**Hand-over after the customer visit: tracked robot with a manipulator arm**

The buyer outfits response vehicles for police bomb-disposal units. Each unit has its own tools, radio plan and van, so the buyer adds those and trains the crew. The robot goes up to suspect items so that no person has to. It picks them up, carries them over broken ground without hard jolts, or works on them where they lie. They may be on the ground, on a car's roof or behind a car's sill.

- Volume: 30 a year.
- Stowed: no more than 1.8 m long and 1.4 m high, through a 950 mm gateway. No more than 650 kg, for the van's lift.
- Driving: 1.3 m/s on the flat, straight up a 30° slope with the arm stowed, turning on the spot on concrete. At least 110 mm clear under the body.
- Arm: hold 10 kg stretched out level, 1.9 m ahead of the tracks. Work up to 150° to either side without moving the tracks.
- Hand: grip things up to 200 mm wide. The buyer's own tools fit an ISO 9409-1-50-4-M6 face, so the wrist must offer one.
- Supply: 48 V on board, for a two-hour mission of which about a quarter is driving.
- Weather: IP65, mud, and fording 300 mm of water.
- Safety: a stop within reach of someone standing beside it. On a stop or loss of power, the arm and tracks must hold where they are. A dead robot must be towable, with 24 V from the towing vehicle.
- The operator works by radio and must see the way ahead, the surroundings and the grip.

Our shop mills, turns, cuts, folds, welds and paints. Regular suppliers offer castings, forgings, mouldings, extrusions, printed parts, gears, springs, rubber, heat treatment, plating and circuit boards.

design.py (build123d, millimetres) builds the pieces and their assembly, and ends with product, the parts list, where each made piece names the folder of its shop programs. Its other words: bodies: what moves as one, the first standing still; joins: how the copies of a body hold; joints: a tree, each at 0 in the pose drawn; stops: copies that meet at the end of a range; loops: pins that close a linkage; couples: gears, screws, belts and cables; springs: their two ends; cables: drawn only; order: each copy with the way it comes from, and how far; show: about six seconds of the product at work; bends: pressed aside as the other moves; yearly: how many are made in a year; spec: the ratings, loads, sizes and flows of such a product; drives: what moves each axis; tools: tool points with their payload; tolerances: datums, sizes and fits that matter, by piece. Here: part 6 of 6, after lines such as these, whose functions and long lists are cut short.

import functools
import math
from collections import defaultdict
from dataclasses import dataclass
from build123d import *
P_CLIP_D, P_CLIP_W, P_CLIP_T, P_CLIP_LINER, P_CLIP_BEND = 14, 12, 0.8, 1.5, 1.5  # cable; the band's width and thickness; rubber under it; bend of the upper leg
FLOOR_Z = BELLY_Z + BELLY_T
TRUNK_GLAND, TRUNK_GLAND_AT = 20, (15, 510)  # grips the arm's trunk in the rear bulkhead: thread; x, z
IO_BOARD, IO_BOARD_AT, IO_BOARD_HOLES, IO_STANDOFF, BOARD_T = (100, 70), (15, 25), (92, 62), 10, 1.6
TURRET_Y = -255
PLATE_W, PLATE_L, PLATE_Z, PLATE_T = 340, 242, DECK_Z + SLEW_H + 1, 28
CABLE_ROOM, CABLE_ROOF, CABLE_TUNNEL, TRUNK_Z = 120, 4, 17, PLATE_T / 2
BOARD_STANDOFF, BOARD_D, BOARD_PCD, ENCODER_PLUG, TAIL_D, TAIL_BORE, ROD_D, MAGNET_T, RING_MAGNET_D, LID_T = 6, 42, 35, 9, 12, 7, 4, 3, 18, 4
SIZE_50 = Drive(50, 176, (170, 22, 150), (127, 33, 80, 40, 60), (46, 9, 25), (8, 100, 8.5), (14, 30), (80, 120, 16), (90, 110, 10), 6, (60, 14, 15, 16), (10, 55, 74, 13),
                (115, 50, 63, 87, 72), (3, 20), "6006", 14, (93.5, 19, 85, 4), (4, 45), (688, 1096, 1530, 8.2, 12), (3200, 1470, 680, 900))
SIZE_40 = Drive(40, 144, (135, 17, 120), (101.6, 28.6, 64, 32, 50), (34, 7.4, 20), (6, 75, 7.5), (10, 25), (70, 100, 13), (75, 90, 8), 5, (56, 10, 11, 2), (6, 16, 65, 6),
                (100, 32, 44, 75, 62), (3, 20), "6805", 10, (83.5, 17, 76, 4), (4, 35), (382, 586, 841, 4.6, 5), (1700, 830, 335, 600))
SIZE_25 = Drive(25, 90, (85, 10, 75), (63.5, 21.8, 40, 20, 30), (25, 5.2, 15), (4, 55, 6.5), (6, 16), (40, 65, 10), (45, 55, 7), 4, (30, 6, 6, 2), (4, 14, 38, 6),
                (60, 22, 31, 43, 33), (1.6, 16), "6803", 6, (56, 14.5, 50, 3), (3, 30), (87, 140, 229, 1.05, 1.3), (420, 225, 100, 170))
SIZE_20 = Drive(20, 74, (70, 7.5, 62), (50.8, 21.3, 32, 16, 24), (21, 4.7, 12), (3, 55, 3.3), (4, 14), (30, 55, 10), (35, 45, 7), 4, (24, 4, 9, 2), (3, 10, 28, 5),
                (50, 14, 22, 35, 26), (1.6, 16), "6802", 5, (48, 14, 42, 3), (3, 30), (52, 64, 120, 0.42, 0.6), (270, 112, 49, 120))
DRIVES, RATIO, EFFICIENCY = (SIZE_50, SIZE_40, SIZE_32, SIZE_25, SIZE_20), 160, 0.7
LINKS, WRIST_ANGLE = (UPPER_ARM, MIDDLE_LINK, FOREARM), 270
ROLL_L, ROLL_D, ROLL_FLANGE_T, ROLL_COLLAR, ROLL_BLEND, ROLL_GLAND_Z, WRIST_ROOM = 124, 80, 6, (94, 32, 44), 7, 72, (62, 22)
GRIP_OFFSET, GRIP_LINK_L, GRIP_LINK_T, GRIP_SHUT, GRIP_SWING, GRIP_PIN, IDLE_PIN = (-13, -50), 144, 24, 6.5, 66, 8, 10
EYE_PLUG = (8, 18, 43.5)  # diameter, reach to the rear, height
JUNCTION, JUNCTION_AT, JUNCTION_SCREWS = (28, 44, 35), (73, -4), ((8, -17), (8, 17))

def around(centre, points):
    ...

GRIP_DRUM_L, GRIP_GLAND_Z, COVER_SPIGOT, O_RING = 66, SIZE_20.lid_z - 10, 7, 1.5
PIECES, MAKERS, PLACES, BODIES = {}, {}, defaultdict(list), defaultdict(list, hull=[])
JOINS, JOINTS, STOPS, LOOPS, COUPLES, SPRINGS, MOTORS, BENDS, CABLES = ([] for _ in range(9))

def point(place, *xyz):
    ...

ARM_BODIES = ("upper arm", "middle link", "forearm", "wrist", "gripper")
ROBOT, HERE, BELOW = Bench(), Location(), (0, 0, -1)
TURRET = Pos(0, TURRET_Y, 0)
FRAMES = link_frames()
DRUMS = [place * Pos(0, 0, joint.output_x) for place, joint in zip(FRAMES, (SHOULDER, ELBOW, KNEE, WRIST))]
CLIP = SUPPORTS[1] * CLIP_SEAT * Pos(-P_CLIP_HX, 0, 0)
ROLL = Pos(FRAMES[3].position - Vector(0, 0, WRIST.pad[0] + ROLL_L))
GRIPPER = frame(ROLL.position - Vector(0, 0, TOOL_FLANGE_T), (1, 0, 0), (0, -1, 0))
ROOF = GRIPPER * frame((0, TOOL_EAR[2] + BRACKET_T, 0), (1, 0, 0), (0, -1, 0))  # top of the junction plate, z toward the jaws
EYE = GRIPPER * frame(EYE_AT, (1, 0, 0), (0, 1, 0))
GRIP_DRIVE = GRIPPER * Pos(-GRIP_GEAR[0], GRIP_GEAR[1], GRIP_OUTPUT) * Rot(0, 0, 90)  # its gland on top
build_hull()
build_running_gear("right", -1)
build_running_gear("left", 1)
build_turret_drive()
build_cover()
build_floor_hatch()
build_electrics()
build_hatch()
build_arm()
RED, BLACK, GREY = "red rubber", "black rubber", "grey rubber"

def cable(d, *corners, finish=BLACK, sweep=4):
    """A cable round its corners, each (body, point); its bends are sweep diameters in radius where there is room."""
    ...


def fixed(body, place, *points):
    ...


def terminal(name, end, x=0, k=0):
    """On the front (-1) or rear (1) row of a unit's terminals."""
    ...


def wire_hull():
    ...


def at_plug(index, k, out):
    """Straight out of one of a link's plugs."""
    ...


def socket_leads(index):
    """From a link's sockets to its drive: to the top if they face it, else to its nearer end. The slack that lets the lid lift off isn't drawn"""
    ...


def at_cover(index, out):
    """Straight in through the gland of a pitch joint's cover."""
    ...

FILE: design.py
def inner_leads(j, body, place, entry, signal=None):
    """Inside a joint the cable parts into the three phases, which pass beside the brake, and the leads of the brake and the encoder board."""
    (x, z), core = entry, j.leads[0]
    winding, beside, plug = j.wall_z + 1.5 + j.motor[2], max(j.lead_r, j.brake[0] / 2 + core), j.board_z + BOARD_T + 2
    for y in (-core, 0, core):
        cable(core, *fixed(body, place, (j.lead_r, y, winding), (j.lead_r, y, winding + 2), (beside, y, j.brake_z - 1), (beside, y, j.tail_z + 1), (x, y, z)), finish="orange rubber")
    rim = j.brake[0] / 2 - 2
    cable(1.5, *fixed(body, place, (rim, -6, j.tail_z), (rim, -6, j.tail_z + 3), (x, -3, z)), finish=RED)
    cable(2, *fixed(body, place, (ENCODER_PLUG + 4, 0, plug), *(signal or [(x - 3, 0, plug), (x - 2, 0, z)])), finish=GREY)


def wire_arm():
    upper, middle, fore = (functools.partial(fixed, body, place) for body, place in zip(ARM_BODIES, FRAMES[:3]))
    start, tunnel, low = terminal("Arm terminals", -1), PLATE_Z + TRUNK_Z, FLOOR_Z + 25
    (x, high), drop = TRUNK_GLAND_AT, TURRET_Y + 110
    lead = fixed("hull", HERE, start, *[(x, y, 474) for y in (start[1], 10)], (x, -30, high))
    twist = fixed("hull", HERE, (x, drop, high), (x, drop, low), (0, TURRET_Y, low))  # hangs free between two glands, so that the turret can twist it
    below, above = fixed("turret", CLIP, *[(0, y, P_CLIP_D / 2 + P_CLIP_T + P_CLIP_LINER) for y in (-45, 85)])
    riser = [*fixed("turret", TURRET, (0, 0, tunnel), (0, 205, tunnel), (below[1][0], 205, tunnel)), below, above]
    # The clip keeps the trunk behind the far support. From there a free loop of 575 reaches the plug, which asks 460 with the arm lowered forward
    cable(P_CLIP_D, *lead, *twist, *riser, *fixed("turret", TURRET, (130, 345, 715)), *upper((365, -90, 155), (245, -60, 170)), *at_plug(0, 0, 152)[::-1], sweep=3.7)
    cable(SIZE_50.cable_d, *at_plug(0, 1, 170), *upper((180, -40, 220)), *at_cover(0, 72), sweep=3.2)
    cable(18, *at_plug(0, 3, 150), *upper((400, -50, 155), (380, 35, 55)), *middle((360, 110, 120)), *at_plug(1, 0, 140)[::-1], sweep=3.5)
    cable(7, *at_plug(0, 2, 135), *upper((410, -60, 185), (270, 80, 115)), *middle((460, 0, 65), (310, -32, 120)), *at_plug(1, 2, 130)[::-1], sweep=12)
    cable(SIZE_40.cable_d, *at_plug(1, 1, 170), *middle((160, -10, 195)), *at_cover(1, 72), sweep=3.2)
    cable(18, *at_plug(1, 3, 145), *middle((280, 90, 160)), *fore((30, 180, 195), (125, -10, 130)), *at_plug(2, 0, 142)[::-1], sweep=12)
    cable(10, *at_plug(2, 1, 112), *fore((40, 120, 95), (-85, 40, 70), (-50, -10, 190)), *at_cover(2, 55), sweep=10)
    cable(SIZE_25.cable_d, *at_plug(2, 2, 190), *fore((235, -45, 70), (100, -25, 170), (440, -10, 180)), *at_cover(3, 80), sweep=5)  # a bight beside the forearm takes the wrist's twist
    for index in range(4):
        j = DRIVES[index]
        inner_leads(j, ARM_BODIES[index], DRUMS[index], (j.gland_r, j.lid_z))
    for index in range(len(LINKS)):
        socket_leads(index)
    box, level = around(JUNCTION_AT, [(0, -JUNCTION[1] / 2)])[0], -JUNCTION[2] / 2
    bight = fixed("gripper", ROOF, (148, 0, level), (215, -200, level), (box[0], -200, level), (*box, level))  # the roll draws on it
    cable(18, *at_plug(2, 3, 190), *fixed("wrist", ROLL, (190, 90, ROLL_L + 70), (145, 0, ROLL_L + 45)), *bight, sweep=3.5)
    # the next two part from that cable in moulded branches, which aren't drawn
    cable(10, *fixed("wrist", ROLL, (147, 0, ROLL_L - 50), (147, 0, ROLL_L + 13), (WRIST_ROOM[0] / 2 - 2, 0, ROLL_L + 13)))
    cable(6, *fixed("wrist", ROLL, (146, 0, ROLL_GLAND_Z - 6), (105, 0, ROLL_GLAND_Z - 12), (70, 0, ROLL_GLAND_Z), (SIZE_20.tube_d / 2, 0, ROLL_GLAND_Z)), sweep=6)
    gap, rim = (SIZE_20.tube_d + SIZE_20.spline[0]) / 4, WRIST_ROOM[0] / 2 - 2  # the roll's encoder has the lower branch to itself
    inner_leads(SIZE_20, "wrist", ROLL, (rim, ROLL_L + 13), [(BOARD_D / 2 + 3, 8, SIZE_20.board_z + BOARD_T + 2), (rim - 1, 8, SIZE_20.tail_z + 1), (gap, 0, SIZE_20.brake_z + 3), (gap, 0, ROLL_GLAND_Z + 9)])
    ahead = JUNCTION_AT[1] + JUNCTION[1] / 2
    cable(9, *fixed("gripper", ROOF, (JUNCTION_AT[0] - 7, ahead, -24), (JUNCTION_AT[0] - 7, 70, -24)), *fixed("gripper", GRIP_DRIVE, (90, 0, GRIP_GLAND_Z), (SIZE_20.d / 2 - 6, 0, GRIP_GLAND_Z)), sweep=3.2)
    inner_leads(SIZE_20, "gripper", GRIP_DRIVE, (SIZE_20.d / 2 - 6, GRIP_GLAND_Z))
    reach, plug_z = EYE_PLUG[1:]
    cable(4, *fixed("gripper", ROOF, (JUNCTION_AT[0] + 5, ahead, -6), (JUNCTION_AT[0] + 5, 34, -6)), *fixed("gripper", EYE, (0, 62, 25), (0, reach + 14, plug_z), (0, reach, plug_z)))


wire_hull()
wire_arm()


# Dowel holes that are reamed through both pieces at assembly, while these are clamped together
REAMED_TOGETHER = [[f"{link.name} {a}", f"{link.name} {b}"] for link in LINKS for a, b in (("tube", "root plug"), ("cheek", "tip plug"))]
REAMED_TOGETHER += [["Clamp disc 20", "Output shaft 20"]]


def copies(piece):
    return [place * MAKERS[piece]() for place in PLACES[piece]]


if __name__ == "__main__":
    assembly = Compound(children=[
        *copies("Belly"),  # Belly
        *copies("Floor bar"),  # Floor bar
        *copies("Side plate"),  # Side plate
        *copies("Bulkhead"),  # Bulkhead
        *copies("Tray rail"),  # Tray rail
        *copies("Rear deck"),  # Rear deck
        *copies("Tow lug"),  # Tow lug
        *copies("Release socket"),  # Release socket
        *copies("Isolator"),  # Isolator
        *copies("Charging socket"),  # Charging socket
        *copies("Power lamp"),  # Power lamp
        *copies("Swing arm"),  # Swing arm
        *copies("Bell crank"),  # Bell crank
        *copies("Pivot stub"),  # Pivot stub
        *copies("Cap screw M10x25"),  # Cap screw M10x25
        *copies("Pivot seal"),  # Pivot seal
        *copies("Pivot hub"),  # Pivot hub
        *copies("Pivot bush"),  # Pivot bush
        *copies("Axle"),  # Axle
        *copies("Road wheel"),  # Road wheel
        *copies("Bearing 3205 inner ring"),  # Bearing 3205 inner ring
        *copies("Bearing 3205 outer ring"),  # Bearing 3205 outer ring
        *copies("Circlip 25"),  # Circlip 25
        *copies("Wheel cap"),  # Wheel cap
        *copies("Button screw M4x12"),  # Button screw M4x12
        *copies("Idler axle"),  # Idler axle
        *copies("Idler nut"),  # Idler nut
        *copies("Jack nut"),  # Jack nut
        *copies("Jack screw M10x60"),  # Jack screw M10x60
        *copies("Idler"),  # Idler
        *copies("Thrust washer"),  # Thrust washer
        *copies("Circlip 30"),  # Circlip 30
        *copies("Pivot cap"),  # Pivot cap
        *copies("Cap screw M5x12"),  # Cap screw M5x12
        *copies("Recoil damper"),  # Recoil damper
        *copies("Recoil damper rod"),  # Recoil damper rod
        *copies("Recoil bump rubber"),  # Recoil bump rubber
        *copies("Recoil spring"),  # Recoil spring
        *copies("Recoil collar"),  # Recoil collar
        *copies("Damper pin"),  # Damper pin
        *copies("Crank bracket"),  # Crank bracket
        *copies("Damper"),  # Damper
        *copies("Damper rod"),  # Damper rod
        *copies("Bump rubber"),  # Bump rubber
        *copies("Spring"),  # Spring
        *copies("Spring collar"),  # Spring collar
        *copies("Spring bracket"),  # Spring bracket
        *copies("Roller bracket"),  # Roller bracket
        *copies("Roller post"),  # Roller post
        *copies("Top roller"),  # Top roller
        *copies("Jack screw M10x40"),  # Jack screw M10x40
        *copies("Cap screw M8x35"),  # Cap screw M8x35
        *copies("Track reducer"),  # Track reducer
        *copies("Track reducer output"),  # Track reducer output
        *copies("Track reducer input"),  # Track reducer input
        *copies("Track motor"),  # Track motor
        *copies("Track motor shaft"),  # Track motor shaft
        *copies("Cap screw M8x25"),  # Cap screw M8x25
        *copies("Set screw M6x6"),  # Set screw M6x6
        *copies("Drive shaft"),  # Drive shaft
        *copies("Taper bearing cone"),  # Taper bearing cone
        *copies("Taper bearing cup"),  # Taper bearing cup
        *copies("Drive housing"),  # Drive housing
        *copies("Lock nut"),  # Lock nut
        *copies("Lip seal 48"),  # Lip seal 48
        *copies("Sprocket seal"),  # Sprocket seal
        *copies("Key 12x8x45"),  # Key 12x8x45
        *copies("Key 10x8x80"),  # Key 10x8x80
        *copies("Cap screw M10x40"),  # Cap screw M10x40
        *copies("Sprocket hub"),  # Sprocket hub
        *copies("End plate"),  # End plate
        *copies("Cap screw M14x40"),  # Cap screw M14x40
        *copies("Sprocket"),  # Sprocket
        *copies("Track"),  # Track
        *copies("Turret reducer"),  # Turret reducer
        *copies("Turret reducer output"),  # Turret reducer output
        *copies("Turret reducer input"),  # Turret reducer input
        *copies("Turret motor"),  # Turret motor
        *copies("Turret motor shaft"),  # Turret motor shaft
        *copies("Cap screw M5x16"),  # Cap screw M5x16
        *copies("Drive block"),  # Drive block
        *copies("Dowel 8x20"),  # Dowel 8x20
        *copies("Cap screw M6x16"),  # Cap screw M6x16
        *copies("Pinion"),  # Pinion
        *copies("Pinion plate"),  # Pinion plate
        *copies("Cap screw M8x20"),  # Cap screw M8x20
        *copies("Deck plate"),  # Deck plate
        *copies("Deck seal"),  # Deck seal
        *copies("Cap screw M8x55"),  # Cap screw M8x55
        *copies("Rim seal"),  # Rim seal
        *copies("Spacer"),  # Spacer
        *copies("Cover"),  # Cover
        *copies("Rivet nut"),  # Rivet nut
        *copies("Hatch seal"),  # Hatch seal
        *copies("Lamp"),  # Lamp
        *copies("Button screw M4x8"),  # Button screw M4x8
        *copies("Button screw M5x16"),  # Button screw M5x16
        *copies("Floor gasket"),  # Floor gasket
        *copies("Floor hatch"),  # Floor hatch
        *copies("Button screw M5x12"),  # Button screw M5x12
        *copies("Battery"),  # Battery
        *copies("Battery plug"),  # Battery plug
        *copies("Cap screw M8x16"),  # Cap screw M8x16
        *copies("Rubber mount"),  # Rubber mount
        *copies("Tray"),  # Tray
        *copies("Grommet"),  # Grommet
        *copies("Track drive"),  # Track drive
        *copies("Cap screw M4x8"),  # Cap screw M4x8
        *copies("Computer"),  # Computer
        *copies("Radio"),  # Radio
        *copies("Turret drive"),  # Turret drive
        *copies("Converter"),  # Converter
        *copies("Contactor"),  # Contactor
        *copies("Safety relay"),  # Safety relay
        *copies("Fuse block"),  # Fuse block
        *copies("Tilt sensor"),  # Tilt sensor
        *copies("Arm terminals"),  # Arm terminals
        *copies("Standoff M3x10 stud 5"),  # Standoff M3x10 stud 5
        *copies("IO board"),  # IO board
        *copies("Cap screw M3x6"),  # Cap screw M3x6
        *copies("Cap screw M6x12"),  # Cap screw M6x12
        *copies("Hatch"),  # Hatch
        *copies("Antenna"),  # Antenna
        *copies("Antenna nut"),  # Antenna nut
        *copies("Vent"),  # Vent
        *copies("Vent nut"),  # Vent nut
        *copies("Stop button"),  # Stop button
        *copies("Stop button nut"),  # Stop button nut
        *copies("Beacon"),  # Beacon
        *copies("Mast foot"),  # Mast foot
        *copies("Locking nut M5"),  # Locking nut M5
        *copies("Mast"),  # Mast
        *copies("Mast head"),  # Mast head
        *copies("Set screw M8x20"),  # Set screw M8x20
        *copies("Gland M12"),  # Gland M12
        *copies("Pan base"),  # Pan base
        *copies("Pan head"),  # Pan head
        *copies("Mast camera"),  # Mast camera
        *copies("Cap screw M5x45"),  # Cap screw M5x45
        *copies("Slewing outer ring"),  # Slewing outer ring
        *copies("Slewing inner ring"),  # Slewing inner ring
        *copies("Ring gear"),  # Ring gear
        *copies("Cap screw M10x65"),  # Cap screw M10x65
        *copies("Flange screw"),  # Flange screw
        *copies("Turret plate"),  # Turret plate
        *copies("Turret seal"),  # Turret seal
        *copies("Cap screw M10x35"),  # Cap screw M10x35
        *copies("Gland M20"),  # Gland M20
        *copies("Shoulder drum"),  # Shoulder drum
        *copies("Output bearing 50 inner ring"),  # Output bearing 50 inner ring
        *copies("Output bearing 50 outer ring"),  # Output bearing 50 outer ring
        *copies("Inner shim 50"),  # Inner shim 50
        *copies("Output shaft 50"),  # Output shaft 50
        *copies("Dowel 10x55"),  # Dowel 10x55
        *copies("Clamp disc 50"),  # Clamp disc 50
        *copies("Flexspline 50"),  # Flexspline 50
        *copies("Cap screw M14x30"),  # Cap screw M14x30
        *copies("Encoder rod 50"),  # Encoder rod 50
        *copies("Circular spline 50"),  # Circular spline 50
        *copies("Motor housing 50"),  # Motor housing 50
        *copies("Stator 50"),  # Stator 50
        *copies("Rotor shaft 50"),  # Rotor shaft 50
        *copies("Rod bush"),  # Rod bush
        *copies("Rotor 50"),  # Rotor 50
        *copies("Bearing 6006 inner ring"),  # Bearing 6006 inner ring
        *copies("Bearing 6006 outer ring"),  # Bearing 6006 outer ring
        *copies("Wave washer 50"),  # Wave washer 50
        *copies("End shield 50"),  # End shield 50
        *copies("Standoff M4x45 stud 22"),  # Standoff M4x45 stud 22
        *copies("Key 8x7x28"),  # Key 8x7x28
        *copies("Wave generator 50"),  # Wave generator 50
        *copies("Brake 50"),  # Brake 50
        *copies("Brake rotor 50"),  # Brake rotor 50
        *copies("Cap screw M4x25"),  # Cap screw M4x25
        *copies("Ring magnet"),  # Ring magnet
        *copies("Outer shim 50"),  # Outer shim 50
        *copies("Bearing cap 50"),  # Bearing cap 50
        *copies("Lip seal 90"),  # Lip seal 90
        *copies("Cap screw M8x100"),  # Cap screw M8x100
        *copies("Button magnet"),  # Button magnet
        *copies("Standoff M3x6 stud 5"),  # Standoff M3x6 stud 5
        *copies("Encoder board"),  # Encoder board
        *copies("Shoulder cover"),  # Shoulder cover
        *copies("O-ring 50"),  # O-ring 50
        *copies("Button screw M4x10"),  # Button screw M4x10
        *copies("Button screw M3x4"),  # Button screw M3x4
        *copies("Button screw M5x8"),  # Button screw M5x8
        *copies("Trunnion"),  # Trunnion
        *copies("Near support"),  # Near support
        *copies("Cap screw M14x60"),  # Cap screw M14x60
        *copies("Far bearing inner ring"),  # Far bearing inner ring
        *copies("Far bearing outer ring"),  # Far bearing outer ring
        *copies("Far support"),  # Far support
        *copies("Corner nut"),  # Corner nut
        *copies("Cap screw M10x30"),  # Cap screw M10x30
        *copies("Cap screw M10x55"),  # Cap screw M10x55
        *copies("Trunk clip"),  # Trunk clip
        *copies("Trunk clip liner"),  # Trunk clip liner
        *copies("Button screw M5x10"),  # Button screw M5x10
        *copies("Hub cap"),  # Hub cap
        *copies("Cap screw M5x55"),  # Cap screw M5x55
        *copies("Upper arm root plug"),  # Upper arm root plug
        *copies("Upper arm tube"),  # Upper arm tube
        *copies("Arm drive"),  # Arm drive
        *copies("Upper arm tip plug"),  # Upper arm tip plug
        *copies("Button screw M8x16"),  # Button screw M8x16
        *copies("Upper arm cheek"),  # Upper arm cheek
        *copies("Cap screw M8x30"),  # Cap screw M8x30
        *copies("Dowel 12x28"),  # Dowel 12x28
        *copies("Link gasket"),  # Link gasket
        *copies("Upper arm lid"),  # Upper arm lid
        *copies("Button screw M3x10"),  # Button screw M3x10

        *copies("Socket M25"),  # Socket M25
        *copies("Cable plug M25"),  # Cable plug M25
        *copies("Socket M32"),  # Socket M32
        *copies("Cable plug M32"),  # Cable plug M32
        *copies("Socket M16"),  # Socket M16
        *copies("Cable plug M16"),  # Cable plug M16
        *copies("Elbow drum"),  # Elbow drum
        *copies("Output bearing 40 inner ring"),  # Output bearing 40 inner ring
        *copies("Output bearing 40 outer ring"),  # Output bearing 40 outer ring
        *copies("Inner shim 40"),  # Inner shim 40
        *copies("Output shaft 40"),  # Output shaft 40
        *copies("Dowel 6x16"),  # Dowel 6x16
        *copies("Clamp disc 40"),  # Clamp disc 40
        *copies("Flexspline 40"),  # Flexspline 40
        *copies("Encoder rod 40"),  # Encoder rod 40
        *copies("Circular spline 40"),  # Circular spline 40
        *copies("Motor housing 40"),  # Motor housing 40
        *copies("Stator 40"),  # Stator 40
        *copies("Rotor shaft 40"),  # Rotor shaft 40
        *copies("Rotor 40"),  # Rotor 40
        *copies("Bearing 6805 inner ring"),  # Bearing 6805 inner ring
        *copies("Bearing 6805 outer ring"),  # Bearing 6805 outer ring
        *copies("Wave washer 40"),  # Wave washer 40
        *copies("End shield 40"),  # End shield 40
        *copies("Standoff M4x35 stud 16"),  # Standoff M4x35 stud 16
        *copies("Key 6x6x22"),  # Key 6x6x22
        *copies("Wave generator 40"),  # Wave generator 40
        *copies("Circlip 20"),  # Circlip 20
        *copies("Brake 40"),  # Brake 40
        *copies("Brake rotor 40"),  # Brake rotor 40
        *copies("Outer shim 40"),  # Outer shim 40
        *copies("Bearing cap 40"),  # Bearing cap 40
        *copies("Lip seal 75"),  # Lip seal 75
        *copies("Cap screw M6x75"),  # Cap screw M6x75
        *copies("Elbow cover"),  # Elbow cover
        *copies("O-ring 40"),  # O-ring 40
        *copies("Grease nipple"),  # Grease nipple
        *copies("Middle link root plug"),  # Middle link root plug
        *copies("Middle link tube"),  # Middle link tube
        *copies("Name plate"),  # Name plate
        *copies("Middle link tip plug"),  # Middle link tip plug
        *copies("Button screw M6x12"),  # Button screw M6x12
        *copies("Middle link cheek"),  # Middle link cheek
        *copies("Cap screw M6x22"),  # Cap screw M6x22
        *copies("Dowel 10x24"),  # Dowel 10x24
        *copies("Middle link lid"),  # Middle link lid
        *copies("Elbow cone"),  # Elbow cone
        *copies("Cap screw M6x20"),  # Cap screw M6x20
        *copies("Elbow end disc"),  # Elbow end disc
        *copies("Second elbow drum"),  # Second elbow drum
        *copies("Output bearing 32 inner ring"),  # Output bearing 32 inner ring
        *copies("Output bearing 32 outer ring"),  # Output bearing 32 outer ring
        *copies("Inner shim 32"),  # Inner shim 32
        *copies("Output shaft 32"),  # Output shaft 32
        *copies("Clamp disc 32"),  # Clamp disc 32
        *copies("Flexspline 32"),  # Flexspline 32
        *copies("Encoder rod 32"),  # Encoder rod 32
        *copies("Circular spline 32"),  # Circular spline 32
        *copies("Motor housing 32"),  # Motor housing 32
        *copies("Stator 32"),  # Stator 32
        *copies("Rotor shaft 32"),  # Rotor shaft 32
        *copies("Rotor 32"),  # Rotor 32
        *copies("Bearing 6903 inner ring"),  # Bearing 6903 inner ring
        *copies("Bearing 6903 outer ring"),  # Bearing 6903 outer ring
        *copies("Wave washer 32"),  # Wave washer 32
        *copies("End shield 32"),  # End shield 32
        *copies("Key 5x5x18"),  # Key 5x5x18
        *copies("Wave generator 32"),  # Wave generator 32
        *copies("Circlip 15"),  # Circlip 15
        *copies("Brake 32"),  # Brake 32
        *copies("Brake rotor 32"),  # Brake rotor 32
        *copies("Cap screw M3x25"),  # Cap screw M3x25
        *copies("Outer shim 32"),  # Outer shim 32
        *copies("Bearing cap 32"),  # Bearing cap 32
        *copies("Lip seal 68"),  # Lip seal 68
        *copies("Cap screw M5x70"),  # Cap screw M5x70
        *copies("Second elbow cover"),  # Second elbow cover
        *copies("O-ring 32"),  # O-ring 32
        *copies("Gland M16"),  # Gland M16
        *copies("Forearm root plug"),  # Forearm root plug
        *copies("Forearm tube"),  # Forearm tube
        *copies("Wrist drive"),  # Wrist drive
        *copies("Forearm tip plug"),  # Forearm tip plug
        *copies("Forearm cheek"),  # Forearm cheek
        *copies("Cap screw M5x20"),  # Cap screw M5x20
        *copies("Dowel 6x20"),  # Dowel 6x20
        *copies("Forearm lid"),  # Forearm lid
        *copies("Socket M20"),  # Socket M20
        *copies("Cable plug M20"),  # Cable plug M20
        *copies("Second elbow cone"),  # Second elbow cone
        *copies("Second elbow end disc"),  # Second elbow end disc
        *copies("Wrist drum"),  # Wrist drum
        *copies("Output bearing 25 inner ring"),  # Output bearing 25 inner ring
        *copies("Output bearing 25 outer ring"),  # Output bearing 25 outer ring
        *copies("Inner shim 25"),  # Inner shim 25
        *copies("Output shaft 25"),  # Output shaft 25
        *copies("Dowel 4x14"),  # Dowel 4x14
        *copies("Clamp disc 25"),  # Clamp disc 25
        *copies("Flexspline 25"),  # Flexspline 25
        *copies("Encoder rod 25"),  # Encoder rod 25
        *copies("Circular spline 25"),  # Circular spline 25
        *copies("Motor housing 25"),  # Motor housing 25
        *copies("Stator 25"),  # Stator 25
        *copies("Rotor shaft 25"),  # Rotor shaft 25
        *copies("Rotor 25"),  # Rotor 25
        *copies("Bearing 6803 inner ring"),  # Bearing 6803 inner ring
        *copies("Bearing 6803 outer ring"),  # Bearing 6803 outer ring
        *copies("Wave washer 25"),  # Wave washer 25
        *copies("End shield 25"),  # End shield 25
        *copies("Standoff M3x30 stud 12"),  # Standoff M3x30 stud 12
        *copies("Key 5x5x12"),  # Key 5x5x12
        *copies("Wave generator 25"),  # Wave generator 25
        *copies("Brake 25"),  # Brake 25
        *copies("Brake rotor 25"),  # Brake rotor 25
        *copies("Cap screw M3x20"),  # Cap screw M3x20
        *copies("Outer shim 25"),  # Outer shim 25
        *copies("Bearing cap 25"),  # Bearing cap 25
        *copies("Lip seal 45"),  # Lip seal 45
        *copies("Cap screw M4x55"),  # Cap screw M4x55
        *copies("Wrist cover"),  # Wrist cover
        *copies("O-ring 25"),  # O-ring 25
        *copies("Wrist cone"),  # Wrist cone
        *copies("Cap screw M4x16"),  # Cap screw M4x16
        *copies("Wrist end disc"),  # Wrist end disc
        *copies("Roll drum"),  # Roll drum
        *copies("Output bearing 20 inner ring"),  # Output bearing 20 inner ring
        *copies("Output bearing 20 outer ring"),  # Output bearing 20 outer ring
        *copies("Inner shim 20"),  # Inner shim 20
        *copies("Output shaft 20"),  # Output shaft 20
        *copies("Dowel 3x10"),  # Dowel 3x10
        *copies("Clamp disc 20"),  # Clamp disc 20
        *copies("Flexspline 20"),  # Flexspline 20
        *copies("Cap screw M4x14"),  # Cap screw M4x14
        *copies("Dowel 3x12"),  # Dowel 3x12
        *copies("Encoder rod 20"),  # Encoder rod 20
        *copies("Circular spline 20"),  # Circular spline 20
        *copies("Motor housing 20"),  # Motor housing 20
        *copies("Stator 20"),  # Stator 20
        *copies("Rotor shaft 20"),  # Rotor shaft 20
        *copies("Rotor 20"),  # Rotor 20
        *copies("Bearing 6802 inner ring"),  # Bearing 6802 inner ring
        *copies("Bearing 6802 outer ring"),  # Bearing 6802 outer ring
        *copies("Wave washer 20"),  # Wave washer 20
        *copies("End shield 20"),  # End shield 20
        *copies("Cap screw M3x12"),  # Cap screw M3x12
        *copies("Key 4x4x10"),  # Key 4x4x10
        *copies("Wave generator 20"),  # Wave generator 20
        *copies("Circlip 12"),  # Circlip 12
        *copies("Brake 20"),  # Brake 20
        *copies("Brake rotor 20"),  # Brake rotor 20
        *copies("Outer shim 20"),  # Outer shim 20
        *copies("Bearing cap 20"),  # Bearing cap 20
        *copies("Lip seal 35"),  # Lip seal 35
        *copies("Cap screw M3x55"),  # Cap screw M3x55
        *copies("O-ring 20"),  # O-ring 20
        *copies("Tool flange"),  # Tool flange
        *copies("Cap screw M4x12"),  # Cap screw M4x12
        *copies("Gripper body"),  # Gripper body
        *copies("Dowel 10x75"),  # Dowel 10x75
        *copies("Back spacer 10"),  # Back spacer 10
        *copies("Dowel 8x75"),  # Dowel 8x75
        *copies("Back spacer 8"),  # Back spacer 8
        *copies("Journal bush"),  # Journal bush
        *copies("Outer link"),  # Outer link
        *copies("Inner link"),  # Inner link
        *copies("Link bush 8"),  # Link bush 8
        *copies("Front spacer"),  # Front spacer
        *copies("Link journal"),  # Link journal
        *copies("Link bush 10"),  # Link bush 10
        *copies("Idle gear"),  # Idle gear
        *copies("Cap screw M4x35"),  # Cap screw M4x35
        *copies("Front plate"),  # Front plate
        *copies("Grip drum"),  # Grip drum
        *copies("Grip cover"),  # Grip cover
        *copies("Drive gear"),  # Drive gear
        *copies("Cap screw M4x45"),  # Cap screw M4x45
        *copies("Button screw M4x16"),  # Button screw M4x16
        *copies("Finger"),  # Finger
        *copies("Jaw"),  # Jaw
        *copies("Jaw pad"),  # Jaw pad
        *copies("Dowel 8x50"),  # Dowel 8x50
        *copies("Wrist camera"),  # Wrist camera
        *copies("Camera bracket"),  # Camera bracket
        *copies("Cap screw M3x14"),  # Cap screw M3x14
        *copies("Junction plate"),  # Junction plate
        *copies("Cap screw M6x25"),  # Cap screw M6x25
        *copies("Junction box"),  # Junction box
        *copies("Cap screw M3x40"),  # Cap screw M3x40
    ])

product = {
    "name": "Tracked disposal robot with a six-axis arm",
    "yearly": 30,
    "pieces": PIECES,
    "bodies": BODIES,
    "joins": JOINS,
    "joints": JOINTS,
    "stops": STOPS,
    "loops": LOOPS,
    "couples": COUPLES,
    "springs": SPRINGS,
    "bends": BENDS,
    "drives": MOTORS,
    "tools": [{"on": "Jaw-1", "at": point(GRIPPER, 0, -342, 0), "payload_kg": 10}],
    "cables": CABLES,
    "tolerances": {"together": REAMED_TOGETHER},
    "order": ROBOT.steps,
    "show": [
        {"move": {"right track": 360, "left track": 360, "camera pan": 30}, "seconds": 1},
        {"move": {"shoulder": 55, "elbow": -60, "wrist pitch": -40, "camera tilt": -45}, "seconds": 1.5},
        {"move": {"turret": 20, "shoulder": 85, "elbow": -51, "second elbow": 17, "wrist pitch": -51, "wrist roll": 90, "grip": -GRIP_SWING, "camera tilt": 15}, "seconds": 1.5},
        {"move": {"grip": -12}, "seconds": 0.7},
        {"move": {"turret": -40, "shoulder": 45, "elbow": -55, "second elbow": 10, "wrist pitch": 0, "wrist roll": 0}, "seconds": 1.5},
    ],
    "spec": {"grams": 560000, "size": [820, None, None], "volts": 48, "ip": 65},
}
